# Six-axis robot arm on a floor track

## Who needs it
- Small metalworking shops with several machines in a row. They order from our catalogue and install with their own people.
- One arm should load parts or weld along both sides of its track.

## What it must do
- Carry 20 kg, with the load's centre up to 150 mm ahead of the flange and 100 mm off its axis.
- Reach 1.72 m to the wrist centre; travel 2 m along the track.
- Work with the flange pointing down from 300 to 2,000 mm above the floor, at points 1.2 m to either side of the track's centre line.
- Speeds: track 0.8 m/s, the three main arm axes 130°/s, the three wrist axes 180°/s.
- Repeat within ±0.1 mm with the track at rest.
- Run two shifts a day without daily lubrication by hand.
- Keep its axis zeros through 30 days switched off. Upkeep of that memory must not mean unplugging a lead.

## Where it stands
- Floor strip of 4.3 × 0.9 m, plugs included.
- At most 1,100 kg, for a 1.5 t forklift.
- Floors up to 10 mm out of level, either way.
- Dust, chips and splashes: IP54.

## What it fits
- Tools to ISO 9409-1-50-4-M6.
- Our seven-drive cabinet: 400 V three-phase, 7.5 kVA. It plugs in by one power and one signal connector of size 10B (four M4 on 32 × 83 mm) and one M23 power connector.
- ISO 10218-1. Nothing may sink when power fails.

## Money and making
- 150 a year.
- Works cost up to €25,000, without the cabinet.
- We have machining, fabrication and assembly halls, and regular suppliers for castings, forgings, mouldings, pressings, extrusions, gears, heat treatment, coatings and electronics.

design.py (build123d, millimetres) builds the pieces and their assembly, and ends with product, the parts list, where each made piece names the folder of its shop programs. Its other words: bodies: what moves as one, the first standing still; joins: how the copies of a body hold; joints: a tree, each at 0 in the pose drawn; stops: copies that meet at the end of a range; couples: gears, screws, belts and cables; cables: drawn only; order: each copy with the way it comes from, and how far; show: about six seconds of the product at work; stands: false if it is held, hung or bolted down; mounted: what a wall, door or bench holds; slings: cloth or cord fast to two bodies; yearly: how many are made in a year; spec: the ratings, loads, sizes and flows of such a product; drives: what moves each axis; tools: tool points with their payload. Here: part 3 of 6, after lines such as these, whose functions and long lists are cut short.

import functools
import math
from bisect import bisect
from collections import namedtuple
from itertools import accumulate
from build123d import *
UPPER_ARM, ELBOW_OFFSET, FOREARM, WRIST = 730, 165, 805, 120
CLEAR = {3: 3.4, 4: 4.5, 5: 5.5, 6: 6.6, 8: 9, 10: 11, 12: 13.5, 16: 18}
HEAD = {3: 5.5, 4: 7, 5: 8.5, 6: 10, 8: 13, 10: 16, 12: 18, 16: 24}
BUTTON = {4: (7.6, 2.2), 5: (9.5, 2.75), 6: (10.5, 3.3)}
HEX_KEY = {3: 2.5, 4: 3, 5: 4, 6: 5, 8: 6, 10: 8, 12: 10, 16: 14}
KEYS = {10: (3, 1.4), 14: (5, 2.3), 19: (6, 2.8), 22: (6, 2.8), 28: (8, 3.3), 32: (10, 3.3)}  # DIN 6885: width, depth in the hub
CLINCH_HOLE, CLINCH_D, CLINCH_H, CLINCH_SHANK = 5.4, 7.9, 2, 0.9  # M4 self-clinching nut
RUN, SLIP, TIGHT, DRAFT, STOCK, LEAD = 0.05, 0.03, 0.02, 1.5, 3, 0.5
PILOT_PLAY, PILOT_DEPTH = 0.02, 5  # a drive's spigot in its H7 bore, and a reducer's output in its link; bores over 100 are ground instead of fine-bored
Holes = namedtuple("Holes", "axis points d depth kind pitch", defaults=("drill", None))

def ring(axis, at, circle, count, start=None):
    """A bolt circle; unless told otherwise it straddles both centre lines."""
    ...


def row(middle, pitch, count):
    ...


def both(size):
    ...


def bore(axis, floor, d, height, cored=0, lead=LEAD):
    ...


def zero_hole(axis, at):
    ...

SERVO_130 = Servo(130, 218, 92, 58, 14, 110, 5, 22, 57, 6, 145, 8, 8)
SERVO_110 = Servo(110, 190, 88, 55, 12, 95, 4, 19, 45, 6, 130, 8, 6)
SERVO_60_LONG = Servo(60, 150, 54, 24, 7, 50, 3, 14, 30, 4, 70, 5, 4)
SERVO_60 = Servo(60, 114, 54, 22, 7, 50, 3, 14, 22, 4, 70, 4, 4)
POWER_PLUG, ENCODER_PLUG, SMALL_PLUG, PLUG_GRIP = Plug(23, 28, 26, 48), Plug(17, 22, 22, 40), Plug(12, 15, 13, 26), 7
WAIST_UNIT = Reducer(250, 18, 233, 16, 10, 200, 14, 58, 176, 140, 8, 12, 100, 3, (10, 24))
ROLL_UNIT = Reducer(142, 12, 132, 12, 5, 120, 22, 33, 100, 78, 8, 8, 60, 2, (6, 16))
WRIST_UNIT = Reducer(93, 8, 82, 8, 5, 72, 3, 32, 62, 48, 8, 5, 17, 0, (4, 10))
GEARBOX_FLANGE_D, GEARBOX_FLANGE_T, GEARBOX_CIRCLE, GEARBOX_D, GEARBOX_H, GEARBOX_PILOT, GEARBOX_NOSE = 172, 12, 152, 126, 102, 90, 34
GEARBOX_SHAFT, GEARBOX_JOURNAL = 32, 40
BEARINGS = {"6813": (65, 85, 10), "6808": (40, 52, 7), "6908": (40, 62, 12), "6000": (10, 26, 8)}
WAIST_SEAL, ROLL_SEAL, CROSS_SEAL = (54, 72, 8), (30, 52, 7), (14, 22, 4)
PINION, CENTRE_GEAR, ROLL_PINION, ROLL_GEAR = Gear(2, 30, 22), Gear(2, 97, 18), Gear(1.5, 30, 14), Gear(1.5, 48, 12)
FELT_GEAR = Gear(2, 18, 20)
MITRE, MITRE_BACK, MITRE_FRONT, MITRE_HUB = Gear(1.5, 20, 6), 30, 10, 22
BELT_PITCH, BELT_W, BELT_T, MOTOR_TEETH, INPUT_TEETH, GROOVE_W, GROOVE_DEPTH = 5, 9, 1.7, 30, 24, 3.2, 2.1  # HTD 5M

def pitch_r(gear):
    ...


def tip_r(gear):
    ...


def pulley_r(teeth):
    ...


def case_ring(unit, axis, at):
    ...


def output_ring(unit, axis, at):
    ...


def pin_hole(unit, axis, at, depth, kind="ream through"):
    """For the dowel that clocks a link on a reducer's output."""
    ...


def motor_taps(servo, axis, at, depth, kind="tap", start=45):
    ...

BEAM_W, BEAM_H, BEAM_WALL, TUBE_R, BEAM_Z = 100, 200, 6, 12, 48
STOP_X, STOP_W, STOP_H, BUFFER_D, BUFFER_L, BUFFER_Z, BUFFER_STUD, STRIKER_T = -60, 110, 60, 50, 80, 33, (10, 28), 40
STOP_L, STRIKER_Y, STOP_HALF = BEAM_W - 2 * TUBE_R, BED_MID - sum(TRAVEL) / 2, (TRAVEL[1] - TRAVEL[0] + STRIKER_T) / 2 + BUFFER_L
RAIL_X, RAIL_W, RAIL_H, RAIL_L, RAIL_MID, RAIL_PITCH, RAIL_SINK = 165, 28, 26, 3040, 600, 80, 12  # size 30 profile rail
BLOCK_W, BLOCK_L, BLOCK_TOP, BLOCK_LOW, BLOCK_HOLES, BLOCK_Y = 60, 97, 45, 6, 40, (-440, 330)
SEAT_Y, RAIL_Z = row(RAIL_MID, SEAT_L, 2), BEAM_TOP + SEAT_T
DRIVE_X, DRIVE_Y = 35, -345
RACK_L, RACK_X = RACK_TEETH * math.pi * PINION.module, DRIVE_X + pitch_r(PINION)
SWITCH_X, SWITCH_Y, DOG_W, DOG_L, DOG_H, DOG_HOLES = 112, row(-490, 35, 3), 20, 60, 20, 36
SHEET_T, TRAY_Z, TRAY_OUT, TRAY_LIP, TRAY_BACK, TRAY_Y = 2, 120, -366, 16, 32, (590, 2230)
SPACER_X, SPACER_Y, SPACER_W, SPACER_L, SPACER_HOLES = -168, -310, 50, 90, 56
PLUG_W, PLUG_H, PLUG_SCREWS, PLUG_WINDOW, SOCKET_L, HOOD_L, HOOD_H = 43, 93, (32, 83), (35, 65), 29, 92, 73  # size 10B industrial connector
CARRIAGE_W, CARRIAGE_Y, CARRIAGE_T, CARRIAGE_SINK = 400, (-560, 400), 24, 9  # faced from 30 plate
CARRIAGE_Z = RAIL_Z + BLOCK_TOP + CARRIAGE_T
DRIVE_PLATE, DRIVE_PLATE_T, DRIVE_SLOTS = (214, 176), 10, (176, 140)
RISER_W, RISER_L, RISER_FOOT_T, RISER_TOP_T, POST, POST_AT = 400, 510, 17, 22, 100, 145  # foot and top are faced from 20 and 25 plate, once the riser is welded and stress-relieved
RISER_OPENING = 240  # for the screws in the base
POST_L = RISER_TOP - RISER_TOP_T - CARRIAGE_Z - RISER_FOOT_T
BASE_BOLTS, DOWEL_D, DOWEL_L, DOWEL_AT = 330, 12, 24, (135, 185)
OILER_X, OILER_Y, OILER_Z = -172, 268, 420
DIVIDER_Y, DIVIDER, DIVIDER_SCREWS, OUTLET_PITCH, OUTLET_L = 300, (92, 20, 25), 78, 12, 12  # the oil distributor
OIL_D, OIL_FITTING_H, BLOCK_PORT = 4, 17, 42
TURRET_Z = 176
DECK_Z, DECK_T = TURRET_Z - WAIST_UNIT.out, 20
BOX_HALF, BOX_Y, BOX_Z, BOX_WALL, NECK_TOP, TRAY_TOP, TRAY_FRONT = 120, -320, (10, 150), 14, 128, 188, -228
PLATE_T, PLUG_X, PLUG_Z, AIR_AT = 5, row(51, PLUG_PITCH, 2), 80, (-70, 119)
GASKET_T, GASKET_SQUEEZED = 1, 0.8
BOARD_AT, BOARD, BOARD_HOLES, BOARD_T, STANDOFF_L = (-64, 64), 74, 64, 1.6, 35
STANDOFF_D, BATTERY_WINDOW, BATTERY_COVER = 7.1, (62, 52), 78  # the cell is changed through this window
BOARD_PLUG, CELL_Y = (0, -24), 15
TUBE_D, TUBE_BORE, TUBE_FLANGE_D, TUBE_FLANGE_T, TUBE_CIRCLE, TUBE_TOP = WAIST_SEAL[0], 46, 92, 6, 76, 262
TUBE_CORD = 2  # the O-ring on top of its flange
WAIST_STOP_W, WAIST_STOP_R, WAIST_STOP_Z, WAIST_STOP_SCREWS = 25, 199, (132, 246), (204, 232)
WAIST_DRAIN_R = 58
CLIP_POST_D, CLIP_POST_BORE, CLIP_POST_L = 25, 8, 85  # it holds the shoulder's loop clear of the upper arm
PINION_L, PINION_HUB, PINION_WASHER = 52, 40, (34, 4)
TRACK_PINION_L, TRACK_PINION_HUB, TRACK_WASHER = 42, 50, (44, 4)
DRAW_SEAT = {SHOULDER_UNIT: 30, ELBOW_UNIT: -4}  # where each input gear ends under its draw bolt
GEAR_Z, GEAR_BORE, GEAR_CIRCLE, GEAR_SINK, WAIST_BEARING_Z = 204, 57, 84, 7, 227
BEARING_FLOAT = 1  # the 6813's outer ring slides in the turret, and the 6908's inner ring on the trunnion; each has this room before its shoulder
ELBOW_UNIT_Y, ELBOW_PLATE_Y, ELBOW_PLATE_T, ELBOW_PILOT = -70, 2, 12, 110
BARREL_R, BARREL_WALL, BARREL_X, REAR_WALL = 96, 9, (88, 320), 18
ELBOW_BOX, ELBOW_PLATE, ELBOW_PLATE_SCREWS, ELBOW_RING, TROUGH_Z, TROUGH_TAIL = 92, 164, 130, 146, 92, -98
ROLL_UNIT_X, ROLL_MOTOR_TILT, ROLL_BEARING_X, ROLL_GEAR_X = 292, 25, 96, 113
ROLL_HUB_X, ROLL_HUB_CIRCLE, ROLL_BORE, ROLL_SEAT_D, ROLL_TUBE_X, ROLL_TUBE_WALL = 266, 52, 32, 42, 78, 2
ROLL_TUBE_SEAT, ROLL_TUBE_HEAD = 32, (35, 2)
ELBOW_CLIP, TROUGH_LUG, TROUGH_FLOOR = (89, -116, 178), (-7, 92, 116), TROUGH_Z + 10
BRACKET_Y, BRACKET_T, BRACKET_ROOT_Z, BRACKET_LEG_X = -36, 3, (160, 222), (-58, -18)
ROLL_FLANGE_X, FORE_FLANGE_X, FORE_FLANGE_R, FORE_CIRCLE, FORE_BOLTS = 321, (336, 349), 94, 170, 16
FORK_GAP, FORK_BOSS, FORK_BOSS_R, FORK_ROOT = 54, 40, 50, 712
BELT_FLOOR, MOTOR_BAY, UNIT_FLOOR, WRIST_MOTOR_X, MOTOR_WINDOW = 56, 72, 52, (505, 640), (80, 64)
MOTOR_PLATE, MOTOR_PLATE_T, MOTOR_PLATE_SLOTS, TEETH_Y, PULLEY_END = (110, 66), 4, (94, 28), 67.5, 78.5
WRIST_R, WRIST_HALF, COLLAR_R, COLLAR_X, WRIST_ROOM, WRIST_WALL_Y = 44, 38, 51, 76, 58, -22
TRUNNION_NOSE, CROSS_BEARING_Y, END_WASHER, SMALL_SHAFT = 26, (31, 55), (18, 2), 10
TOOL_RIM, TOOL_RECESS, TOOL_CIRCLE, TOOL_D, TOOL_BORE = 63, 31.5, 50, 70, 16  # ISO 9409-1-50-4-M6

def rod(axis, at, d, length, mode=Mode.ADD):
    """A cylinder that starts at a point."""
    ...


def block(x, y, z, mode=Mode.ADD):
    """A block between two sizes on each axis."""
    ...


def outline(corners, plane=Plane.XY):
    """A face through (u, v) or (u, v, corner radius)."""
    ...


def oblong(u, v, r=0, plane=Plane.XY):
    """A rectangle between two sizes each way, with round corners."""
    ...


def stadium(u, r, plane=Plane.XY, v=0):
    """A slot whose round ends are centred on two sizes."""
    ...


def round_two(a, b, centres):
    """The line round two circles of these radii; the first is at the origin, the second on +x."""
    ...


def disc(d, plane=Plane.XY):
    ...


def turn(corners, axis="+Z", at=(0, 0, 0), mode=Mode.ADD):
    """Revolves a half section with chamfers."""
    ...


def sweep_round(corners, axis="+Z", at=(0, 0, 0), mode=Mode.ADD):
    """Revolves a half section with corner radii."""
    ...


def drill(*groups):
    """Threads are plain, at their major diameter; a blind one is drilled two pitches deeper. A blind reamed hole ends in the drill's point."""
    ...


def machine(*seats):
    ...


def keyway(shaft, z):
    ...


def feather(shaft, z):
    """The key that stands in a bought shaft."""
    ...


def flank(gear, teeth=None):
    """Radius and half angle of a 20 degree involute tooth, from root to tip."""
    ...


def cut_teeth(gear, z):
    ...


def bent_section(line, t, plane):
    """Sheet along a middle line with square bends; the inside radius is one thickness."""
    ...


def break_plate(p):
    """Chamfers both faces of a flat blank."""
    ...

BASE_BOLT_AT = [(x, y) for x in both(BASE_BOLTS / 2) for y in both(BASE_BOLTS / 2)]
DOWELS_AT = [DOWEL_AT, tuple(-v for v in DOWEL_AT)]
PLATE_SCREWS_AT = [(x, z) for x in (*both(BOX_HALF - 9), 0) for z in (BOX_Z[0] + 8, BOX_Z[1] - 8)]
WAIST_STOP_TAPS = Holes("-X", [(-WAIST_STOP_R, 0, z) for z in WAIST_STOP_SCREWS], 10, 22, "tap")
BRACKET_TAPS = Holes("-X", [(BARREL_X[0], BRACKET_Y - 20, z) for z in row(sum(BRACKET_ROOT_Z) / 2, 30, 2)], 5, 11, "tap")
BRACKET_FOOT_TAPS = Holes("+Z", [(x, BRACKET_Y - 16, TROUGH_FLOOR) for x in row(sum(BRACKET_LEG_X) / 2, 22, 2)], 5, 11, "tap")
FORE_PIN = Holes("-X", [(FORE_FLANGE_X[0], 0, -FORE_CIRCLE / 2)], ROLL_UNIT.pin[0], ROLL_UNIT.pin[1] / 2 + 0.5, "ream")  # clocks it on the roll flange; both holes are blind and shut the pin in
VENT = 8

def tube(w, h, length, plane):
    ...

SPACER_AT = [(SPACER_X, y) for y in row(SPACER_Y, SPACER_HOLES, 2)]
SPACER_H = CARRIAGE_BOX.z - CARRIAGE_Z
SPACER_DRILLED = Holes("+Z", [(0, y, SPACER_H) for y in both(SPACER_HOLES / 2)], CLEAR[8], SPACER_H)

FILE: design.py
def make_chain_spacer():
    with BuildPart() as p:
        block(both(SPACER_W / 2), both(SPACER_L / 2), (0, SPACER_H))
        drill(SPACER_DRILLED)
    return p.part


BLOCK_SCREWS_AT = [(x + u, y + v) for x in both(RAIL_X) for y in BLOCK_Y for u in both(BLOCK_HOLES / 2) for v in both(BLOCK_HOLES / 2)]
RISER_BOLTS_AT = [(x, y) for x in (*both(165), *both(50)) for y in both(RISER_L / 2 - 25)]
RISER_DOWELS_AT = [(108, RISER_L / 2 - 25), (-108, -RISER_L / 2 + 25)]
DRIVE_PLATE_AT = [(DRIVE_X + x, DRIVE_Y + y) for x in both(DRIVE_SLOTS[0] / 2) for y in both(DRIVE_SLOTS[1] / 2)]
STRIKER_AT = [(x, STRIKER_Y) for x in row(STOP_X, 28, 4)]
through_taps = lambda points, d, t, z=0, pitch=None: Holes("+Z", [(*q, z) for q in points], d, t, "tap through", pitch)
RISER_TAPS, DRIVE_PLATE_TAPS, SPACER_TAPS = (through_taps(q, d, CARRIAGE_T) for q, d in ((RISER_BOLTS_AT, 12), (DRIVE_PLATE_AT, 10), (SPACER_AT, 8)))
BELLOWS_TAPS = through_taps([(x, y) for y in (CARRIAGE_Y[0] + 10, CARRIAGE_Y[1] - 10) for x in row(0, 110, 3)], 5, CARRIAGE_T)
SWITCH_TAPS = through_taps([(SWITCH_X, y) for y in SWITCH_Y], 12, CARRIAGE_T, pitch=1)
CARRIAGE_SINKS = Holes("+Z", [(*q, 0) for q in BLOCK_SCREWS_AT + STRIKER_AT], 15, CARRIAGE_SINK, "counterbore")
CARRIAGE_BORES = CARRIAGE_SINKS._replace(d=CLEAR[8], depth=CARRIAGE_T, kind="drill")
OIL_WAY = (RACK_X - pitch_r(FELT_GEAR), DRIVE_Y + 30 * math.pi * PINION.module)
OIL_TAPS = through_taps([(x, y - math.copysign(BLOCK_PORT, y)) for x in both(RAIL_X) for y in BLOCK_Y], 6, CARRIAGE_T)  # one over each block's oil port
DIVIDER_TAPS = through_taps([(x, DIVIDER_Y) for x in both(DIVIDER_SCREWS / 2)], 5, CARRIAGE_T)
CARRIAGE_HOLES = [RISER_TAPS, DRIVE_PLATE_TAPS, SPACER_TAPS, BELLOWS_TAPS, SWITCH_TAPS, OIL_TAPS, DIVIDER_TAPS, through_taps([OIL_WAY], 10, CARRIAGE_T),
                  CARRIAGE_BORES, CARRIAGE_SINKS, Holes("+Z", [(*q, 0) for q in RISER_DOWELS_AT], DOWEL_D, DOWEL_L / 2, "ream")]


def carriage_blank():
    return Face(oblong(both(CARRIAGE_W / 2), CARRIAGE_Y, 5).outer_wire(), [Wire.make_circle(GEARBOX_PILOT / 2 + 5, Plane((DRIVE_X, DRIVE_Y, 0)))])


def make_carriage_plate():
    with BuildPart() as p:
        extrude(carriage_blank(), CARRIAGE_T, dir=(0, 0, -1))
        break_plate(p)
        drill(*CARRIAGE_HOLES)
    return p.part


STRIKER_TAPS = Holes("+Z", [(x - STOP_X, 0, 0) for x, y in STRIKER_AT], 8, 18, "tap")


def make_striker():
    with BuildPart() as p:
        block(both(STOP_W / 2), both(STRIKER_T / 2), (-STOP_H, 0))
        drill(STRIKER_TAPS)
    return p.part


GEARBOX_TAPS = Holes("+Z", ring("+Z", (0, 0, DRIVE_PLATE_T), GEARBOX_CIRCLE, 4, 0), 8, DRIVE_PLATE_T, "tap through")
DRIVE_PLATE_BORE = bore("+Z", (0, 0, -1), GEARBOX_PILOT, DRIVE_PLATE_T + 1, GEARBOX_PILOT - 2)


def make_gearbox_plate():  # its slots set the pinion's backlash
    with BuildPart() as p:
        extrude(oblong(both(DRIVE_PLATE[0] / 2), both(DRIVE_PLATE[1] / 2), 10), DRIVE_PLATE_T)
        for x, y in DRIVE_PLATE_AT:
            extrude(stadium(row(x - DRIVE_X, 4, 2), CLEAR[10] / 2, v=y - DRIVE_Y), DRIVE_PLATE_T, mode=Mode.SUBTRACT)
        machine(DRIVE_PLATE_BORE)
        drill(GEARBOX_TAPS)
    return p.part


RISER_FOOT_HOLES = [Holes("+Z", [(*q, RISER_FOOT_T) for q in RISER_BOLTS_AT], CLEAR[12], RISER_FOOT_T), Holes("+Z", [(*OIL_WAY, RISER_FOOT_T)], 20, RISER_FOOT_T),
                    Holes("-Z", [(*q, 0) for q in RISER_DOWELS_AT], DOWEL_D, RISER_FOOT_T, "ream through")]
BASE_TAPS = through_taps(BASE_BOLT_AT, 16, RISER_TOP_T)
RISER_TOP_HOLES = [BASE_TAPS, Holes("+Z", [(*q, 0) for q in DOWELS_AT], DOWEL_D, DOWEL_L / 2, "ream")]
POSTS_AT = [(x, y) for x in both(POST_AT) for y in both(POST_AT)]
RISER_FOOT_VENTS, RISER_TOP_VENTS = (Holes("+Z", [(*q, z) for q in POSTS_AT], VENT, t) for z, t in ((RISER_FOOT_T, RISER_FOOT_T), (0, RISER_TOP_T)))  # for welding; tie rods hold it by them on the mill
OILER_SCREWS_Z, OILER_SCREW_X = row(OILER_Z + 28, 36, 2), 22
POST_TAPS = Holes("+Y", [(OILER_SCREW_X, POST / 2, z - CARRIAGE_Z - RISER_FOOT_T) for z in OILER_SCREWS_Z], 6, BEAM_WALL, "tap through")


def riser_foot_blank():
    return oblong(both(RISER_W / 2), both(RISER_L / 2), 5)

def make_riser_foot():
    with BuildPart() as p:
        extrude(riser_foot_blank(), RISER_FOOT_T)
        break_plate(p)
        drill(RISER_FOOT_VENTS, *RISER_FOOT_HOLES)
    return p.part


def make_riser_post():
    with BuildPart() as p:
        tube(POST, POST, POST_L, Plane.XY.offset(POST_L / 2))
    return p.part


def make_lubricator_post():
    with BuildPart() as p:
        add(make_riser_post())
        drill(POST_TAPS)
    return p.part


def riser_top_blank():
    return Face(oblong(both(RISER_W / 2), both(RISER_W / 2), 5).outer_wire(), [Wire.make_circle(RISER_OPENING / 2)])


def make_riser_top():
    with BuildPart() as p:
        extrude(riser_top_blank(), RISER_TOP_T, dir=(0, 0, -1))
        break_plate(p)
        drill(RISER_TOP_VENTS, *RISER_TOP_HOLES)
    return p.part


# ================================================================ the base's connector plate: x and y as the base's x and z; z points out
BOARD_SCREWS_AT = [(x, z) for x in row(BOARD_AT[0], BOARD_HOLES, 2) for z in row(BOARD_AT[1], BOARD_HOLES, 2)]
PLATE_OUTLINE = (both(BOX_HALF - 1), (BOX_Z[0] + 1, BOX_Z[1] - 1), 4)
AIR_D = 16
BASE_PLUG_TAPS = through_taps([(x + u, PLUG_Z + v) for x in PLUG_X for u in both(PLUG_SCREWS[0] / 2) for v in both(PLUG_SCREWS[1] / 2)], 4, PLATE_T, PLATE_T)
STANDOFF_HOLES = Holes("+Z", [(*q, PLATE_T) for q in BOARD_SCREWS_AT], STANDOFF_D, PLATE_T)


def battery_window():
    return oblong(*(row(middle, size, 2) for middle, size in zip(BOARD_AT, BATTERY_WINDOW)), 8)


def make_connector_plate():
    with BuildPart() as p:
        extrude(oblong(*PLATE_OUTLINE), PLATE_T)
        for x in PLUG_X:
            extrude(oblong(row(x, PLUG_WINDOW[0], 2), row(PLUG_Z, PLUG_WINDOW[1], 2), 3), PLATE_T, mode=Mode.SUBTRACT)
        extrude(battery_window(), PLATE_T, mode=Mode.SUBTRACT)
        drill(BASE_PLUG_TAPS, STANDOFF_HOLES, *[Holes("+Z", [(*q, PLATE_T) for q in points], d, PLATE_T) for points, d in ((PLATE_SCREWS_AT, CLEAR[5]), ([AIR_AT], AIR_D + 0.5))])
    return p.part


def make_plate_gasket():
    with BuildPart() as p:
        extrude(oblong(*PLATE_OUTLINE), GASKET_T)
        extrude(oblong(both(BOX_HALF - BOX_WALL), (BOX_Z[0] + BOX_WALL + 1, BOX_Z[1] - BOX_WALL - 1), 10), GASKET_T, mode=Mode.SUBTRACT)
        drill(Holes("+Z", [(*q, GASKET_T) for q in PLATE_SCREWS_AT], CLEAR[5], GASKET_T))
    return p.part


def battery_lid(t):
    extrude(oblong(*(row(middle, BATTERY_COVER, 2) for middle in BOARD_AT), 6), t)
    drill(Holes("+Z", [(*q, t) for q in BOARD_SCREWS_AT], CLEAR[4], t))


def make_battery_cover():
    with BuildPart() as p:
        battery_lid(SHEET_T)
    return p.part


def make_battery_gasket():
    with BuildPart() as p:
        battery_lid(GASKET_T)
        extrude(battery_window(), GASKET_T, mode=Mode.SUBTRACT)
    return p.part


def make_battery_board():  # shares the encoders' backup cell
    with BuildPart() as p:
        extrude(oblong(both(BOARD / 2), both(BOARD / 2), 3), BOARD_T)
        drill(Holes("+Z", [(x, y, BOARD_T) for x in both(BOARD_HOLES / 2) for y in both(BOARD_HOLES / 2)], 4.3, BOARD_T),
              Holes("+Z", [(way * 23.24, CELL_Y - way * 6, BOARD_T) for way in both(1)], 2.64, BOARD_T))  # the cell holder's pegs
    return p.part


# ================================================================ turned pieces: half sections as (radius, z, chamfer)
def turned(corners, *holes):
    with BuildPart() as p:
        turn(corners)
        if holes:
            drill(*holes)
    return p.part


def flange_holes(z, circle, count, screw, depth, start=None):
    return Holes("+Z", ring("+Z", (0, 0, z), circle, count, start), CLEAR[screw], depth)


TUBE_L = TUBE_TOP - (DECK_Z - DECK_T)
WAIST_TUBE = [(TUBE_BORE / 2, -TUBE_FLANGE_T, 1.5), (TUBE_FLANGE_D / 2, -TUBE_FLANGE_T, LEAD), (TUBE_FLANGE_D / 2, 0, LEAD), (TUBE_D / 2 - SLIP / 2, 0), (TUBE_D / 2 - SLIP / 2, TUBE_L, 1.5), (TUBE_BORE / 2, TUBE_L, 1.5)]
WAIST_TUBE_HOLES = flange_holes(0, TUBE_CIRCLE, 4, 5, TUBE_FLANGE_T)


def make_waist_cable_tube():
    return turned(WAIST_TUBE, WAIST_TUBE_HOLES)


def pinion_blank(shaft, hub, length):
    return [(shaft / 2, 0, LEAD), (tip_r(PINION), 0, LEAD), (tip_r(PINION), PINION.width, LEAD), (hub / 2, PINION.width), (hub / 2, length, 1), (shaft / 2, length, LEAD)]


def keyed_pinion(shaft, hub, length):
    with BuildPart() as p:
        turn(pinion_blank(shaft, hub, length))
        cut_teeth(PINION, 0)
        keyway(shaft, (0, length))
    return p.part


def make_pinion():  # for the waist
    return keyed_pinion(SERVO_130.shaft_d, PINION_HUB, PINION_L)


def make_track_pinion():
    return keyed_pinion(GEARBOX_SHAFT, TRACK_PINION_HUB, TRACK_PINION_L)


def make_pinion_washer():
    return washer(PINION_WASHER[0], CLEAR[8], PINION_WASHER[1])


def make_track_washer():
    return washer(TRACK_WASHER[0], CLEAR[12], TRACK_WASHER[1])


GEAR_HUB, GEAR_SHOULDER = BEARINGS["6813"][0] / 2, WAIST_BEARING_Z - GEAR_Z
CENTRE_GEAR_BLANK = [(GEAR_BORE / 2, 2, LEAD), (WAIST_UNIT.bore / 2 + SLIP / 2, 2), (WAIST_UNIT.bore / 2 + SLIP / 2, 0, LEAD), (tip_r(CENTRE_GEAR), 0, LEAD), (tip_r(CENTRE_GEAR), CENTRE_GEAR.width, LEAD),
                     (GEAR_HUB + 2.5, CENTRE_GEAR.width), (GEAR_HUB + 2.5, GEAR_SHOULDER), (GEAR_HUB + 0.005, GEAR_SHOULDER), (GEAR_HUB + 0.005, GEAR_SHOULDER + BEARINGS["6813"][2], LEAD), (GEAR_BORE / 2, GEAR_SHOULDER + BEARINGS["6813"][2], LEAD)]
CENTRE_GEAR_HOLES = [flange_holes(CENTRE_GEAR.width, GEAR_CIRCLE, 8, 6, CENTRE_GEAR.width),
                     Holes("+Z", ring("+Z", (0, 0, CENTRE_GEAR.width), GEAR_CIRCLE, 8), 11, GEAR_SINK, "counterbore"),
                     Holes("+Z", ring("+Z", (0, 0, CENTRE_GEAR.width), 146, 8, 0), 25, CENTRE_GEAR.width),
                     Holes("+Z", ring("+Z", (0, 0, CENTRE_GEAR.width), 146, 4, 22.5), 8, CENTRE_GEAR.width, "tap through")]  # bolts, their heads, windows, jacking holes


def make_centre_gear():
    with BuildPart() as p:
        turn(CENTRE_GEAR_BLANK)
        cut_teeth(CENTRE_GEAR, 0)
        drill(*CENTRE_GEAR_HOLES)
    return p.part


WAIST_STOP_HOLES = WAIST_STOP_TAPS._replace(axis="+X", d=CLEAR[WAIST_STOP_TAPS.d], depth=WAIST_STOP_W, kind="drill")


def make_waist_stop():  # a bar in a slot of the turret, whose walls take the knock; its lower end meets the base's buffers
    with BuildPart() as p:
        block((-WAIST_STOP_R - WAIST_STOP_W, -WAIST_STOP_R), both(WAIST_STOP_W / 2), WAIST_STOP_Z)
        drill(WAIST_STOP_HOLES)
    return p.part


ELBOW_RING_H = 6
ELBOW_MOTOR_TAPS = motor_taps(SERVO_110, "+Z", (0, 0, ELBOW_PLATE_T), ELBOW_PLATE_T, "tap through")
ELBOW_PLATE_AT = [(x, y) for x in both(ELBOW_PLATE_SCREWS / 2) for y in both(ELBOW_PLATE_SCREWS / 2)]
ELBOW_PLATE_LOW = ELBOW_PLATE_T - ELBOW_RING_H
ELBOW_PLATE_HOLES = [ELBOW_MOTOR_TAPS, Holes("+Z", [(*q, ELBOW_PLATE_LOW) for q in ELBOW_PLATE_AT], CLEAR[8], ELBOW_PLATE_LOW)]
ELBOW_PLATE_SPIGOT, ELBOW_PLATE_R, ELBOW_PLATE_SWING = (ELBOW_PILOT - PILOT_PLAY / 2, 4), 20, 110
ELBOW_PLATE_SECTION = [(SERVO_110.pilot_d / 2, -ELBOW_PLATE_SPIGOT[1], LEAD), (ELBOW_PLATE_SPIGOT[0] / 2, -ELBOW_PLATE_SPIGOT[1], LEAD), (ELBOW_PLATE_SPIGOT[0] / 2, 0), (ELBOW_PLATE_SWING, 0),
                       (ELBOW_PLATE_SWING, ELBOW_PLATE_LOW), (ELBOW_RING / 2, ELBOW_PLATE_LOW), (ELBOW_RING / 2, ELBOW_PLATE_T, LEAD), (SERVO_110.pilot_d / 2, ELBOW_PLATE_T, 2 * LEAD)]


def make_elbow_motor_plate():
    with BuildPart() as p:
        turn(ELBOW_PLATE_SECTION)
        extrude(oblong(both(ELBOW_PLATE / 2), both(ELBOW_PLATE / 2), ELBOW_PLATE_R), ELBOW_PLATE_T + 1, both=True, mode=Mode.INTERSECT)
        drill(*ELBOW_PLATE_HOLES)
    return p.part


ROLL_SHAFT_L, ROLL_GEAR_AT = ROLL_HUB_X - ROLL_BEARING_X, ROLL_GEAR_X - ROLL_BEARING_X
ROLL_JOURNAL, ROLL_SEAT_R = BEARINGS["6808"][0] / 2 + 0.005, ROLL_SEAT_D / 2 + 0.03
ROLL_SHAFT = [(ROLL_BORE / 2, 0, LEAD), (ROLL_JOURNAL, 0, LEAD), (ROLL_JOURNAL, BEARINGS["6808"][2]), (ROLL_SEAT_R, BEARINGS["6808"][2], LEAD), (ROLL_SEAT_R, ROLL_GEAR_AT + ROLL_GEAR.width),
              (22, ROLL_GEAR_AT + ROLL_GEAR.width), (22, ROLL_SHAFT_L - 7), (32, ROLL_SHAFT_L - 7, LEAD), (32, ROLL_SHAFT_L + 2, LEAD), (ROLL_UNIT.bore / 2 + SLIP / 2, ROLL_SHAFT_L + 2, LEAD), (ROLL_UNIT.bore / 2 + SLIP / 2, ROLL_SHAFT_L), (ROLL_BORE / 2, ROLL_SHAFT_L, LEAD)]
ROLL_SHAFT_HOLES = flange_holes(ROLL_SHAFT_L, ROLL_HUB_CIRCLE, 4, 4, 7)


def make_roll_drive_tube():
    return turned(ROLL_SHAFT, ROLL_SHAFT_HOLES)


ROLL_GEAR_BLANK = [(ROLL_SEAT_D / 2, 0, LEAD), (tip_r(ROLL_GEAR), 0, LEAD), (tip_r(ROLL_GEAR), ROLL_GEAR.width, LEAD), (ROLL_SEAT_D / 2, ROLL_GEAR.width, LEAD)]
ROLL_PINION_L = ROLL_GEAR_X + ROLL_GEAR.width + 1 - BARREL_X[0] - SERVO_60_LONG.collar
ROLL_PINION_BLANK = [(SERVO_60_LONG.shaft_d / 2, 0, LEAD), (tip_r(ROLL_PINION), 0, LEAD), (tip_r(ROLL_PINION), ROLL_PINION.width, LEAD), (14, ROLL_PINION.width), (14, ROLL_PINION_L, LEAD), (SERVO_60_LONG.shaft_d / 2, ROLL_PINION_L, LEAD)]


def make_roll_gear():
    with BuildPart() as p:
        turn(ROLL_GEAR_BLANK)
        cut_teeth(ROLL_GEAR, 0)
    return p.part


def make_roll_pinion():
    with BuildPart() as p:
        turn(ROLL_PINION_BLANK)
        cut_teeth(ROLL_PINION, 0)
        keyway(SERVO_60_LONG.shaft_d, (0, ROLL_PINION_L))
    return p.part


ROLL_FLANGE_T, ROLL_OUT = FORE_FLANGE_X[0] - ROLL_FLANGE_X, ROLL_UNIT_X + ROLL_UNIT.out - ROLL_FLANGE_X
ROLL_SPIGOT_Z = ROLL_FLANGE_T + 3
ROLL_FLANGE = [(ROLL_TUBE_SEAT / 2, ROLL_OUT, LEAD), (ROLL_UNIT.out_d / 2 + SLIP / 2, ROLL_OUT), (ROLL_UNIT.out_d / 2 + SLIP / 2, 0, LEAD), (FORE_FLANGE_R + 1, 0, 1), (FORE_FLANGE_R + 1, ROLL_FLANGE_T, 1),
               (ROLL_UNIT.out_d / 2 - SLIP / 2, ROLL_FLANGE_T), (ROLL_UNIT.out_d / 2 - SLIP / 2, ROLL_SPIGOT_Z, LEAD), (ROLL_TUBE_SEAT / 2, ROLL_SPIGOT_Z, LEAD)]
FORE_TAPS = Holes("+Z", ring("+Z", (0, 0, ROLL_FLANGE_T), FORE_CIRCLE, FORE_BOLTS), 8, ROLL_FLANGE_T, "tap through")
ROLL_FLANGE_HOLES = [FORE_TAPS, flange_holes(ROLL_SPIGOT_Z, ROLL_UNIT.out_circle, ROLL_UNIT.out_count, ROLL_UNIT.out_screw, ROLL_SPIGOT_Z - ROLL_OUT),
                     pin_hole(ROLL_UNIT, "+Z", (0, 0, ROLL_SPIGOT_Z), ROLL_SPIGOT_Z - ROLL_OUT), Holes("+Z", [(0, FORE_PIN.points[0][2], ROLL_FLANGE_T)], FORE_PIN.d, ROLL_UNIT.pin[1] / 2, "ream"),
                     zero_hole("+X", (FORE_FLANGE_R + 1, 0, ROLL_FLANGE_T / 2))]


def make_roll_flange():
    return turned(ROLL_FLANGE, *ROLL_FLANGE_HOLES)


ROLL_TUBE_SHOULDER = ROLL_FLANGE_X + ROLL_SPIGOT_Z - ROLL_TUBE_X
ROLL_TUBE_L, ROLL_TUBE_R, ROLL_TUBE_PRESS = ROLL_TUBE_SHOULDER + ROLL_TUBE_HEAD[1], ROLL_SEAL[0] / 2, ROLL_TUBE_SEAT / 2 + TIGHT
ROLL_TUBE = [(ROLL_TUBE_R - ROLL_TUBE_WALL, 0), (ROLL_TUBE_R - 1.2, 0), (ROLL_TUBE_R, 4), (ROLL_TUBE_R, ROLL_TUBE_SHOULDER - 13), (ROLL_TUBE_PRESS, ROLL_TUBE_SHOULDER - 11), (ROLL_TUBE_PRESS, ROLL_TUBE_SHOULDER),
             (ROLL_TUBE_HEAD[0] / 2, ROLL_TUBE_SHOULDER), (ROLL_TUBE_HEAD[0] / 2, ROLL_TUBE_L, LEAD), (ROLL_TUBE_R - ROLL_TUBE_WALL, ROLL_TUBE_L)]


def make_roll_cable_tube():  # pressed into the roll flange up to its head; the long chamfer leads the seal's lip on
    return turned(ROLL_TUBE)


# The bracket is screwed to the barrel's rear wall and, by a leg, to the trough's floor. Its shelf stiffens it and carries the clamp for the wrist's hose.
CLAMP_X, CLAMP_D, CLAMP_REACH, WRIST_HOSE_D, AIR_OUT_AT = 20, 18, 20, 19, (-50, 258)
SHELF_X, SHELF_Z = (4, 62), ELBOW_OFFSET - CLAMP_D / 2 - 1.5
BRACKET_WEB = [(-70, 278, 14), (-70, 198), (BRACKET_LEG_X[0], 140), (BRACKET_LEG_X[0], 115), (BRACKET_LEG_X[1], 115), (BRACKET_LEG_X[1], 140), (-4, BRACKET_ROOT_Z[0]), (76, BRACKET_ROOT_Z[0]),
               (76, BRACKET_ROOT_Z[1]), (58, 244, 8), (2, 244), (-2, 278, 14)]
# Root, foot and shelf: the middle line of each from its edge into the web, the plane of that line, and its span.
BRACKET_FLANGES = [([(BARREL_X[0] - BRACKET_T / 2, y) for y in (BRACKET_Y - 30, BRACKET_Y)] + [(70, BRACKET_Y)], Plane.XY, BRACKET_ROOT_Z),
                   ([(y, TROUGH_FLOOR + BRACKET_T / 2) for y in (BRACKET_Y - 23, BRACKET_Y)] + [(BRACKET_Y, 120)], Plane.YZ, BRACKET_LEG_X),
                   ([(y, SHELF_Z - BRACKET_T / 2) for y in (-6, BRACKET_Y)] + [(BRACKET_Y, 170)], Plane.YZ, SHELF_X)]
WRIST_SOCKETS_AT, WRIST_SOCKET_L, WRIST_SOCKET_OUT = [(-14, 236), (-14, 208), (-40, 222), (-40, 194)], 22, 14  # power for pitch and tool, then their encoders
ELBOW_LEAD_CLIP_D, ELBOW_LEAD_CLIP_AT = 15, (-44, 150)  # for the leads of the elbow's two motors
in_web = lambda points, d: Holes("-Y", [(x, BRACKET_Y - BRACKET_T / 2, z) for x, z in points], d, BRACKET_T)
CLAMP_HOLE, LEAD_CLIP_HOLE = Holes("+Z", [(CLAMP_X, -CLAMP_REACH, SHELF_Z)], CLEAR[5], BRACKET_T), in_web([ELBOW_LEAD_CLIP_AT], CLEAR[5])
BRACKET_HOLES = [BRACKET_TAPS._replace(axis="+X", d=CLEAR[5] + 1.5, depth=BRACKET_T, kind="drill"),  # wide, as the foot stands on a cast face
                 BRACKET_FOOT_TAPS._replace(axis="-Z", d=CLEAR[5] + 0.5, depth=BRACKET_T, kind="drill"), CLAMP_HOLE,
                 LEAD_CLIP_HOLE, in_web([AIR_OUT_AT], AIR_D + 0.5), in_web(WRIST_SOCKETS_AT, SMALL_PLUG.thread + 0.3)]


def make_cable_bracket():
    with BuildPart() as p:
        extrude(outline(BRACKET_WEB, Plane.XZ.offset(-BRACKET_Y)), BRACKET_T / 2, both=True)
        for line, plane, (low, high) in BRACKET_FLANGES:
            extrude(bent_section(line, BRACKET_T, plane.offset(low)), high - low)
        drill(*BRACKET_HOLES)
    return p.part


WRIST_MOTOR_TAPS = motor_taps(SERVO_60, "-Z", (0, 0, 0), MOTOR_PLATE_T, "tap through")


def make_motor_plate():  # its slots tension the belt, and lie between the spans, where a key reaches their screws with the belt on
    with BuildPart() as p:
        extrude(oblong(both(MOTOR_PLATE[0] / 2), both(MOTOR_PLATE[1] / 2), 7), MOTOR_PLATE_T)
        rod("+Z", (0, 0, 0), SERVO_60.pilot_d + 0.3, MOTOR_PLATE_T, Mode.SUBTRACT)
        for x in both(MOTOR_PLATE_SLOTS[0] / 2):
            for y in both(MOTOR_PLATE_SLOTS[1] / 2):
                extrude(stadium(row(x, 4, 2), CLEAR[4] / 2, v=y), MOTOR_PLATE_T, mode=Mode.SUBTRACT)
        drill(WRIST_MOTOR_TAPS)
    return p.part


Pulley = namedtuple("Pulley", "teeth bore start hub")
MOTOR_PULLEY, INPUT_PULLEY = Pulley(MOTOR_TEETH, SERVO_60.shaft_d, BELT_FLOOR + SERVO_60.collar, 24), Pulley(INPUT_TEETH, SMALL_SHAFT, UNIT_FLOOR + WRIST_UNIT.flange_t + WRIST_UNIT.spigot, 15)
PULLEY_FLANGE_T, PULLEY_FLANGE = 1.5, 2.7


def pulley_blank(pulley):
    """z = 0 is where its teeth begin."""
    r, low, high = pulley_r(pulley.teeth), pulley.start - TEETH_Y, PULLEY_END - TEETH_Y
    return [(pulley.bore / 2, low, 0.3), (pulley.hub / 2, low), (pulley.hub / 2, -PULLEY_FLANGE_T), (r + PULLEY_FLANGE, -PULLEY_FLANGE_T, 0.3), (r + PULLEY_FLANGE, 0, 0.3), (r, 0), (r, high), (pulley.bore / 2, high, 0.3)]


def timing_pulley(pulley):
    r = pulley_r(pulley.teeth)
    with BuildPart() as p:
        turn(pulley_blank(pulley))
        groove = Solid.extrude(stadium((r - GROOVE_DEPTH + GROOVE_W / 2, r + 1), GROOVE_W / 2), (0, 0, PULLEY_END - TEETH_Y))
        with PolarLocations(0, pulley.teeth):
            add(groove, mode=Mode.SUBTRACT)
        keyway(pulley.bore, both(20))
    return p.part


def make_motor_pulley():
    return timing_pulley(MOTOR_PULLEY)


def make_input_pulley():
    return timing_pulley(INPUT_PULLEY)


def washer_section(d, hole, t):
    return [(hole / 2, 0), (d / 2, 0), (d / 2, t), (hole / 2, t)]


def washer(d, hole, t):
    return turned(washer_section(d, hole, t))


def make_pulley_flange():  # guides the belt and holds the motor's pulley
    return washer(2 * round(pulley_r(MOTOR_TEETH) + PULLEY_FLANGE), CLEAR[4], END_WASHER[1])


def make_end_washer():
    return washer(END_WASHER[0], CLEAR[4], END_WASHER[1])


CROSS_SEAT, CROSS_W = (BEARINGS["6000"][1] - 0.6 * TIGHT) / 2, BEARINGS["6000"][2]  # a lighter press for so small a bearing
SUPPORT_R, TRUNNION_SHOULDER, TRUNNION_TOP = BEARINGS["6908"][0] / 2, WRIST_HALF + BEARING_FLOAT, CROSS_BEARING_Y[1] + CROSS_W
CROSS_SEAL_Y, TRUNNION_BORE = CROSS_BEARING_Y[1] - CROSS_SEAL[2] - 1, 20
TRUNNION = [(CROSS_SEAT, TRUNNION_NOSE, LEAD), (SUPPORT_R - 0.005, TRUNNION_NOSE, LEAD), (SUPPORT_R - 0.005, TRUNNION_SHOULDER), (SUPPORT_R + 3, TRUNNION_SHOULDER), (SUPPORT_R + 3, FORK_BOSS + 1), (WRIST_UNIT.body_d / 2 - SLIP / 2, FORK_BOSS + 1, LEAD),
            (WRIST_UNIT.body_d / 2 - SLIP / 2, UNIT_FLOOR), (WRIST_UNIT.flange_d / 2, UNIT_FLOOR, LEAD), (WRIST_UNIT.flange_d / 2, UNIT_FLOOR + WRIST_UNIT.flange_t, LEAD), (18, UNIT_FLOOR + WRIST_UNIT.flange_t), (18, TRUNNION_TOP, LEAD),
            (CROSS_SEAT, TRUNNION_TOP, LEAD), (CROSS_SEAT, CROSS_BEARING_Y[1]), (CROSS_SEAL[1] / 2, CROSS_BEARING_Y[1], LEAD), (CROSS_SEAL[1] / 2, CROSS_SEAL_Y), (TRUNNION_BORE / 2, CROSS_SEAL_Y),
            (TRUNNION_BORE / 2, CROSS_BEARING_Y[0] + CROSS_W), (CROSS_SEAT, CROSS_BEARING_Y[0] + CROSS_W)]
TRUNNION_HOLES = flange_holes(UNIT_FLOOR + WRIST_UNIT.flange_t, WRIST_UNIT.circle, WRIST_UNIT.count, WRIST_UNIT.screw, WRIST_UNIT.flange_t)


def make_trunnion():  # carries the wrist's support bearing, the cross shaft, and the seal that keeps the gears' grease from the belt
    return turned(TRUNNION, TRUNNION_HOLES)


CROSS_END, CROSS_KEYS, KEY_L = PULLEY_END - 0.5, (20, 71), 10
CROSS_SHAFT = [(0, MITRE_FRONT - 2), (6.5, MITRE_FRONT - 2, 0.3), (6.5, MITRE_FRONT), (SMALL_SHAFT / 2 - 0.005, MITRE_FRONT), (SMALL_SHAFT / 2 - 0.005, CROSS_END, LEAD), (0, CROSS_END)]
CROSS_TAP = Holes("+Z", [(0, 0, CROSS_END)], 4, 9, "tap")
KEY_W, KEY_FLOOR = KEYS[SMALL_SHAFT][0], SMALL_SHAFT / 2 - 1.8
KEY_PLANE = Plane((KEY_FLOOR, 0, 0), x_dir=(0, 0, 1), z_dir=(1, 0, 0))


def make_cross_shaft():
    with BuildPart() as p:
        turn(CROSS_SHAFT)
        for z in CROSS_KEYS:
            extrude(stadium(row(z, KEY_L - KEY_W, 2), KEY_W / 2, KEY_PLANE), KEY_W, mode=Mode.SUBTRACT)
        drill(CROSS_TAP)
    return p.part


SLEEVE_L = CROSS_BEARING_Y[1] - CROSS_BEARING_Y[0] - CROSS_W
SLEEVE = [(SMALL_SHAFT / 2, 0), (CROSS_SEAL[0] / 2, 0, 0.7), (CROSS_SEAL[0] / 2, SLEEVE_L, 0.3), (SMALL_SHAFT / 2, SLEEVE_L)]


def make_clip_post():
    return washer(CLIP_POST_D, CLIP_POST_BORE, CLIP_POST_L)


def make_bearing_spacer():  # takes the end screw's pull from inner ring to inner ring; the seal's lip runs on it, so it is hardened, ground and centred by the shaft
    return turned(SLEEVE)


TOOL_OUT = COLLAR_X + WRIST_UNIT.out - WRIST  # z = 0 is the tool face
TOOL_SKIRT = TOOL_OUT - 4
TOOL_FLANGE = [(TOOL_BORE / 2, TOOL_OUT, LEAD), (WRIST_UNIT.out_d / 2 + SLIP / 2, TOOL_OUT), (WRIST_UNIT.out_d / 2 + SLIP / 2, TOOL_SKIRT, LEAD), (TOOL_D / 2, TOOL_SKIRT, LEAD), (TOOL_D / 2, -6, LEAD), (TOOL_RIM / 2 - 0.01, -6),
               (TOOL_RIM / 2 - 0.01, 0, LEAD), (TOOL_RECESS / 2, 0, LEAD), (TOOL_RECESS / 2, -6), (TOOL_BORE / 2, -6)]
TOOL_TAPS = Holes("+Z", ring("+Z", (0, 0, 0), TOOL_CIRCLE, 4), 6, -TOOL_OUT, "tap through")
TOOL_SINK = 5.5
TOOL_DOWEL = (TOOL_CIRCLE / 2, 0)
TOOL_HOLES = [flange_holes(0, WRIST_UNIT.out_circle, WRIST_UNIT.out_count, WRIST_UNIT.out_screw, -TOOL_OUT), Holes("+Z", output_ring(WRIST_UNIT, "+Z", (0, 0, 0)), 9.5, TOOL_SINK, "counterbore"),
              TOOL_TAPS, Holes("+Z", [(*TOOL_DOWEL, 0)], 6, -TOOL_OUT, "ream through"), pin_hole(WRIST_UNIT, "+Z", (0, 0, 0), -TOOL_OUT)]


def make_tool_flange():  # ISO 9409-1-50-4-M6
    return turned(TOOL_FLANGE, *TOOL_HOLES)

# ================================================================ bought parts, to their catalogue sizes
@functools.cache
def make_screw(d, length, button=False):
    """ISO 4762, or ISO 7380 with a button head."""
    head, high = BUTTON[d] if button else (HEAD[d], d)
    top = [(head / 2, 0.15 * high), (0.45 * head, 0.4 * high), (0.25 * head, high)] if button else [(head / 2, high, 0.08 * d)]
    with BuildPart() as p:
        turn([(0, -length), (d / 2, -length, min(0.12 * d, 0.6)), (d / 2, 0), (head / 2, 0), *top, (0, high)])
        with BuildSketch(Plane.XY.offset(high)):
            RegularPolygon(HEX_KEY[d] * (0.38 if button else 0.5), 6, major_radius=False)
        extrude(amount=-0.55 * high, mode=Mode.SUBTRACT)
    return p.part


def hexagon(flats, z):
    extrude(outline([tuple(Vector(flats / math.sqrt(3), 0).rotate(Axis.Z, 60 * k))[:2] for k in range(6)], Plane.XY.offset(z[0])), z[1] - z[0])


def make_nut(d, flats, high):
    with BuildPart() as p:
        hexagon(flats, (0, high))
        corner = flats / math.sqrt(3)
        turn([(d / 2, 0), (corner + 0.01, 0, min(corner - flats / 2, high / 4)), (corner + 0.01, high, min(corner - flats / 2, high / 4)), (d / 2, high)], mode=Mode.INTERSECT)
    return p.part


def make_lock_nut():  # ISO 7040 M5
    with BuildPart() as p:
        add(make_nut(5, 8, 4.7))
        turn([(2.5, 4.7), (3.75, 4.7), (3.75, 6.2, 0.55), (2.5, 6.2)])
    return p.part


def make_clinch_nut():
    return turned([(2, -CLINCH_SHANK), (CLINCH_HOLE / 2, -CLINCH_SHANK), (CLINCH_HOLE / 2, 0), (CLINCH_D / 2, 0), (CLINCH_D / 2, CLINCH_H), (2, CLINCH_H)])


def make_locating_pin(d, length, diamond=True):
    """Its shank is pressed in and has a flat for the air."""
    r, half, nose, land = d / 2, length / 2, d / 8, d / 10
    shank, head = r + TIGHT / 2, r - PILOT_PLAY / 2
    with BuildPart() as p:
        turn([(0, -half), (shank, -half, 0.6), (shank, 0), (head, 0), (head, half, nose), (0, half)])
        block((0.95 * r, r + 1), both(r), (-half, 0), Mode.SUBTRACT)
        for x in both(1) * diamond:
            extrude(outline([(x * land, -r), (x * (r - nose), 0), (x * land, r), (x * (r + 1), r), (x * (r + 1), -r)]), half, mode=Mode.SUBTRACT)
    return p.part


def make_key():  # DIN 6885 A
    with BuildPart() as p:
        extrude(stadium(both((KEY_L - KEY_W) / 2), KEY_W / 2, KEY_PLANE), KEY_W)
    return p.part


def make_bearing_ring(name, outer, play=0):
    """The balls of the larger sizes are drawn as a rib of the inner ring in a groove of the outer."""
    d, D, w = BEARINGS[name]
    race, gap = d / 2 + 0.32 * (D - d) / 2, SLIP * outer
    track = [(race + gap, 0), (race + gap, w / 3 - gap), (race + 1.5 + gap, w / 3 - gap), (race + 1.5 + gap, 2 * w / 3 + gap), (race + gap, 2 * w / 3 + gap), (race + gap, w)]
    rim = (D - play) / 2 if outer else d / 2
    return turned([*(track[::5] if d == SMALL_SHAFT else track), (rim, w, 0.3), (rim, 0, 0.3)])


def make_lip_seal(d, D, w):
    u = min((D - d) / 18, 1)  # a small seal has a finer section
    return turned([(d / 2 + 1.5 * u, 0), (D / 2, 0, 0.5 * u), (D / 2, w), (D / 2 - 2 * u, w), (D / 2 - 2 * u, 2 * u), (d / 2 + 3 * u, 2 * u), (d / 2 + 2.5 * u, w - u), (d / 2, w - 1.5 * u), (d / 2, w - 2.5 * u)])


def o_ring_r(unit):
    return unit.body_d / 2 - 0.4 * unit.cord


def make_o_ring(unit=None):
    """For a reducer's spigot, or else for the waist's cable tube; as sold, and squeezed by a fifth where it sits."""
    with BuildPart() as p:
        Torus(*((o_ring_r(unit), unit.cord / 2) if unit else ((TUBE_D + TUBE_CORD) / 2, TUBE_CORD / 2)))
    return p.part


def rotor_z(servo):
    return servo.flange + 6, servo.length - servo.cap_l - 10


def plug_of(servo, power):
    return SMALL_PLUG if servo.size <= 60 else POWER_PLUG if power else ENCODER_PLUG


def plug_at(servo, power):
    """The mouth of the socket for power and brake, or for the encoder; both look along +x."""
    out = 22 if servo.size > 60 else PLUG_GRIP + 1
    return Vector(servo.size / 2 + out, 0, servo.length - servo.cap_l - 0.2 * servo.size) if power else Vector(servo.cap_d / 2 + out, 0, servo.length - servo.cap_l / 2)


def make_motor_plug(plug):
    """z = 0 is the socket's mouth; the lead leaves along +x."""
    nut, body = plug.d / 2, 0.42 * plug.d
    with BuildPart() as p:
        turn([(0, 0), (plug.thread / 2, 0), (plug.thread / 2, -PLUG_GRIP), (nut, -PLUG_GRIP, LEAD), (nut, plug.rise - nut - 2, LEAD), (body, plug.rise - nut - 2), (body, plug.rise + body, 0.1 * plug.d), (0, plug.rise + body)])
        turn([(0, 0), (body - 1, 0), (body - 1, 0.7 * plug.reach), (body + 0.5, 0.7 * plug.reach), (body + 0.5, plug.reach, 0.1 * plug.d), (0, plug.reach)], "+X", (0, 0, plug.rise))
    return p.part

def make_servo(servo):
    """Housing with windings, brake and encoder; z = 0 is its flange, the shaft points down."""
    half, body, corner = servo.size / 2, servo.length - servo.cap_l, servo.circle / 2 / math.sqrt(2) - HEAD[servo.screw] / 2 - 1
    notched = [tuple(Vector(*q).rotate(Axis.Z, 90 * k))[:2] for k in range(4) for q in ((half, corner - 0.04 * half), (corner + 2, corner - 0.04 * half), (corner - 0.04 * half, corner + 2), (corner - 0.04 * half, half))]
    (low, high), seams = rotor_z(servo), (0.25 * body, 0.72 * body)
    with BuildPart() as p:
        extrude(oblong(both(half), both(half), 0.08 * servo.size), servo.flange)
        extrude(outline(notched), body)
        for z in seams:  # of the end shields
            extrude(Face(disc(2 * servo.size, Plane.XY.offset(z)).outer_wire(), [oblong(both(half - 1), both(half - 1), 0, Plane.XY.offset(z)).outer_wire()]), 1.5, dir=(0, 0, 1), mode=Mode.SUBTRACT)
        if servo.size > 60:  # grooves between the cooling ribs
            with PolarLocations(0, 4):
                add([Solid.make_box(2, 4, seams[1] - seams[0], Plane((half - 2, y - 2, seams[0] + 1))) for y in row(0, 0.12 * servo.size, 5)], mode=Mode.SUBTRACT)
        sweep_round([(0, body), (servo.cap_d / 2 + 2, body), (servo.cap_d / 2, body + 4), (servo.cap_d / 2 - 1, servo.length, 0.06 * servo.cap_d), (0, servo.length)])
        rod("-Z", (0, 0, 0), servo.pilot_d - PILOT_PLAY, servo.pilot_l)
        for power in (True, False):
            at, plug = plug_at(servo, power), plug_of(servo, power)
            rod("-X", at, plug.thread, 14)
            if plug is not SMALL_PLUG:
                rod("-X", at - Vector(PLUG_GRIP + 3, 0, 0), plug.d + 2, 18)
        journal, core = servo.shaft_d / 2 + 1.5 + SLIP, 0.25 * servo.size + 0.5
        turn([(0, -10), (journal, -10), (journal, low - RUN), (core, low - RUN), (core, high + RUN), (0, high + RUN)], mode=Mode.SUBTRACT)
        drill(motor_taps(servo, "+Z", (0, 0, servo.flange), servo.flange, "drill")._replace(d=CLEAR[servo.screw]))
    return p.part


def end_tap(servo):
    return Holes("-Z", [(0, 0, -servo.shaft_l)], servo.end_screw, 3 * servo.end_screw, "tap through")


def make_rotor(servo):
    r, (low, high) = servo.shaft_d / 2, rotor_z(servo)
    with BuildPart() as p:
        turn([(0, -servo.shaft_l), (r - 0.005, -servo.shaft_l, LEAD), (r - 0.005, -servo.collar), (r + 1.5, -servo.collar), (r + 1.5, low), (0.25 * servo.size, low), (0.25 * servo.size, high), (0, high)])
        feather(servo.shaft_d, (-servo.shaft_l + 2, -servo.collar - 2))
        drill(end_tap(servo))
    return p.part


def case_holes(unit):
    return Holes("+Z", case_ring(unit, "+Z", (0, 0, unit.flange_t)), CLEAR[unit.screw], unit.flange_t)


def output_taps(unit):
    return Holes("+Z", output_ring(unit, "+Z", (0, 0, unit.out)), unit.out_screw, 2 * unit.out_screw, "tap through")


def race_z(unit):
    """The main bearing, drawn as a rib of the output in a groove of the case."""
    return unit.flange_t / 2, unit.out - 10


def make_reducer_case(unit):
    body, inner, (low, high), end = (unit.body_d - PILOT_PLAY) / 2, unit.out_d / 2 + RUN, race_z(unit), unit.out - PILOT_DEPTH - 2
    seal = -unit.spigot / 2
    groove = [(body, seal + side * 0.62 * unit.cord) if k in (0, 3) else (unit.body_d / 2 - 0.8 * unit.cord, seal + side * 0.62 * unit.cord) for k, side in enumerate((-1, -1, 1, 1))] if unit.cord else []
    with BuildPart() as p:
        turn([(inner, -unit.spigot), (body, -unit.spigot, 0.8), *groove, (body, 0), (unit.flange_d / 2, 0, LEAD), (unit.flange_d / 2, unit.flange_t, LEAD), (body, unit.flange_t), (body, end, 0.8), (inner, end),
              (inner, high + RUN), (inner + 2, high + RUN), (inner + 2, low - RUN), (inner, low - RUN)])
        drill(case_holes(unit))
    return p.part


def make_reducer_output(unit):
    outer, inner, (low, high) = unit.out_d / 2 - SLIP / 2, unit.bore / 2 + RUN, race_z(unit)
    hole = {WAIST_UNIT: TUBE_D / 2 + 1.5, ROLL_UNIT: ROLL_BORE / 2}.get(unit, 0)
    inside = [(inner, unit.out)] if unit in DRAW_SEAT else [(hole, unit.out), (hole, high + RUN), (inner + 1, high + RUN), (inner + 1, high - 4 - RUN), (inner, high - 4 - RUN)]
    with BuildPart() as p:
        turn([(inner, -unit.spigot), (outer, -unit.spigot), (outer, low), (outer + 2, low), (outer + 2, high), (outer, high), (outer, unit.out, LEAD), *inside])
        drill(output_taps(unit), pin_hole(unit, "+Z", (0, 0, unit.out), unit.pin[1] / 2, "drill"))
        if unit is WAIST_UNIT:  # a way for the grease, over the base's drain
            rod("-Z", (0, -WAIST_DRAIN_R, unit.out), 8, unit.out + unit.spigot, Mode.SUBTRACT)
    return p.part


def input_journal(unit, back, hole=0):
    """The part of a reducer's input that runs inside it, from a size on z."""
    high = race_z(unit)[1]
    turn([(hole, back), (unit.bore / 2, back, LEAD), (unit.bore / 2, high - 4), (unit.bore / 2 + 1, high - 4), (unit.bore / 2 + 1, high), (hole, high)])


def make_input_gear(unit, servo, flange):
    """The cycloidal unit's input gear, keyed and bolted on the shaft of a motor whose flange is so far behind the case's."""
    back, floor, bolt = servo.collar - flange, servo.shaft_l + 1 - flange, CLEAR[servo.end_screw] / 2
    with BuildPart() as p:
        turn([(servo.shaft_d / 2, back, LEAD), (unit.bore / 2, back, LEAD), (unit.bore / 2, DRAW_SEAT[unit], LEAD), (bolt, DRAW_SEAT[unit]), (bolt, floor), (servo.shaft_d / 2, floor)])
        keyway(servo.shaft_d, (back, floor))
    return p.part


WAIST_INPUT_TAPS = Holes("-Z", ring("-Z", (0, 0, TURRET_Z - GEAR_Z - 2), GEAR_CIRCLE, 8), 6, 14, "tap through")
ROLL_INPUT_TAPS = Holes("-Z", ring("-Z", (0, 0, ROLL_HUB_X - ROLL_UNIT_X), ROLL_HUB_CIRCLE, 4), 4, 10, "tap through")


def make_hollow_input(unit, taps, hole):
    with BuildPart() as p:
        input_journal(unit, taps.points[0].Z, hole / 2)
        drill(taps)
    return p.part


PITCH_SHAFT_END, TOOL_SHAFT_END = UNIT_FLOOR + WRIST_UNIT.flange_t - CROSS_END, MITRE_FRONT + 1 - COLLAR_X
PITCH_SHAFT_TAP = Holes("-Z", [(0, 0, PITCH_SHAFT_END)], 4, 10, "tap through")


def make_wave_generator(shoulder, end, tap=None):
    with BuildPart() as p:
        input_journal(WRIST_UNIT, shoulder)
        rod("-Z", (0, 0, shoulder), SMALL_SHAFT - 0.01, shoulder - end)
        feather(SMALL_SHAFT, (end + 2, shoulder - 3))
        if tap:
            drill(tap)
    return p.part


MITRE_SET_SCREW = Holes("-X", [(-MITRE_HUB / 2, 0, MITRE_BACK - 5)], 4, (MITRE_HUB - SMALL_SHAFT) / 2 + 1, "tap through")


def make_mitre_gear():
    """Stock mitre gear; z = 0 is where the two axes meet."""
    m, r, cone = MITRE.module, pitch_r(MITRE), pitch_r(MITRE) * math.sqrt(2)
    toe, s = 1 - MITRE.width / cone, math.sqrt(0.5)
    spot = lambda up, across, f: Vector((r + up * s) * f, across * f, (r - up * s) * f)
    curve = [(q * math.cos(a) - cone, q * math.sin(a) - 0.03) for q, a in flank(MITRE, MITRE.teeth / s)]
    curve = [(curve[0][0] - 0.4, curve[0][1]), *curve]
    tooth = Solid.make_loft([Wire.make_polygon([spot(u, a, f) for u, a in curve] + [spot(u, -a, f) for u, a in curve[::-1]]) for f in (1, toe)], ruled=True)
    root = [(spot(-1.25 * m, 0, f).X, spot(-1.25 * m, 0, f).Z) for f in (toe, 1)]
    with BuildPart() as p:
        turn([(SMALL_SHAFT / 2, MITRE_FRONT), (root[0][0] - 1.5, MITRE_FRONT), *root, (MITRE_HUB / 2, root[1][1] + root[1][0] - MITRE_HUB / 2), (MITRE_HUB / 2, MITRE_BACK), (7, MITRE_BACK), (7, MITRE_BACK + 1), (SMALL_SHAFT / 2, MITRE_BACK + 1)])
        with PolarLocations(0, MITRE.teeth):
            add(tooth)
        keyway(SMALL_SHAFT, (0, MITRE_BACK + 1))
        drill(MITRE_SET_SCREW)
    return p.part


def make_belt(centres):
    """HTD 5M, drawn without its teeth; the motor's pulley is at the origin."""
    loop = lambda grow: round_two(pulley_r(MOTOR_TEETH) + grow, pulley_r(INPUT_TEETH) + grow, centres)
    with BuildPart() as p:
        extrude(Face(loop(BELT_T), [loop(0.02)]), BELT_W, dir=(0, 0, 1))
    return p.part


GEARBOX_MOTOR_TAPS = motor_taps(SERVO_130, "+Z", (0, 0, GEARBOX_H), 18, "tap through")
GEARBOX_INPUT_D, GEARBOX_SPLIT = 44, 28
PINION_TRACK_Z = -GEARBOX_NOSE - 2 - TRACK_PINION_L
GEARBOX_END_TAP = Holes("-Z", [(0, 0, PINION_TRACK_Z + 1)], 12, 28, "tap through")


def make_gearbox_case():
    with BuildPart() as p:
        turn([(0, -GEARBOX_NOSE), (GEARBOX_PILOT / 2 - SLIP / 2, -GEARBOX_NOSE, 1), (GEARBOX_PILOT / 2 - SLIP / 2, 0), (GEARBOX_FLANGE_D / 2, 0, 1), (GEARBOX_FLANGE_D / 2, GEARBOX_FLANGE_T, 2), (GEARBOX_D / 2, GEARBOX_FLANGE_T),
              (GEARBOX_D / 2, 42, 1.5), (GEARBOX_D / 2 - 4, 42), (GEARBOX_D / 2 - 4, GEARBOX_H), (0, GEARBOX_H)])
        extrude(oblong(both(SERVO_130.size / 2), both(SERVO_130.size / 2), 10, Plane.XY.offset(GEARBOX_H)), -34)
        turn([(0, -GEARBOX_NOSE), (GEARBOX_JOURNAL / 2 + SLIP, -GEARBOX_NOSE), (GEARBOX_JOURNAL / 2 + SLIP, -RUN), (30 + SLIP, -RUN), (30 + SLIP, GEARBOX_SPLIT + RUN), (GEARBOX_INPUT_D / 2 + 2, GEARBOX_SPLIT + RUN), (GEARBOX_INPUT_D / 2 + 2, GEARBOX_SPLIT + 6 + RUN),
              (GEARBOX_INPUT_D / 2 + SLIP, GEARBOX_SPLIT + 6 + RUN), (GEARBOX_INPUT_D / 2 + SLIP, GEARBOX_H - 6), (SERVO_130.pilot_d / 2, GEARBOX_H - 6), (SERVO_130.pilot_d / 2, GEARBOX_H), (0, GEARBOX_H)], mode=Mode.SUBTRACT)
        drill(GEARBOX_MOTOR_TAPS, flange_holes(GEARBOX_FLANGE_T, GEARBOX_CIRCLE, 4, 8, GEARBOX_FLANGE_T, 0))
    return p.part


def make_gearbox_output():
    r, shoulder = GEARBOX_SHAFT / 2 - 0.005, PINION_TRACK_Z + TRACK_PINION_L
    with BuildPart() as p:
        turn([(0, PINION_TRACK_Z + 1), (r, PINION_TRACK_Z + 1, LEAD), (r, shoulder), (GEARBOX_JOURNAL / 2, shoulder), (GEARBOX_JOURNAL / 2, 0), (30, 0), (30, GEARBOX_SPLIT), (0, GEARBOX_SPLIT)])
        feather(GEARBOX_SHAFT, (PINION_TRACK_Z + 3, shoulder - 2))
        drill(GEARBOX_END_TAP)
    return p.part


def make_gearbox_input():
    r, low, end = GEARBOX_INPUT_D / 2, GEARBOX_SPLIT + 0.1, GEARBOX_H - SERVO_130.shaft_l - 1
    with BuildPart() as p:
        turn([(0, low), (r + 1.9, low), (r + 1.9, GEARBOX_SPLIT + 6), (r, GEARBOX_SPLIT + 6), (r, GEARBOX_H - SERVO_130.collar), (SERVO_130.shaft_d / 2, GEARBOX_H - SERVO_130.collar), (SERVO_130.shaft_d / 2, end), (0, end)])
        keyway(SERVO_130.shaft_d, (end, GEARBOX_H))
    return p.part


FELT_Z = RAIL_Z + 2 - CARRIAGE_Z
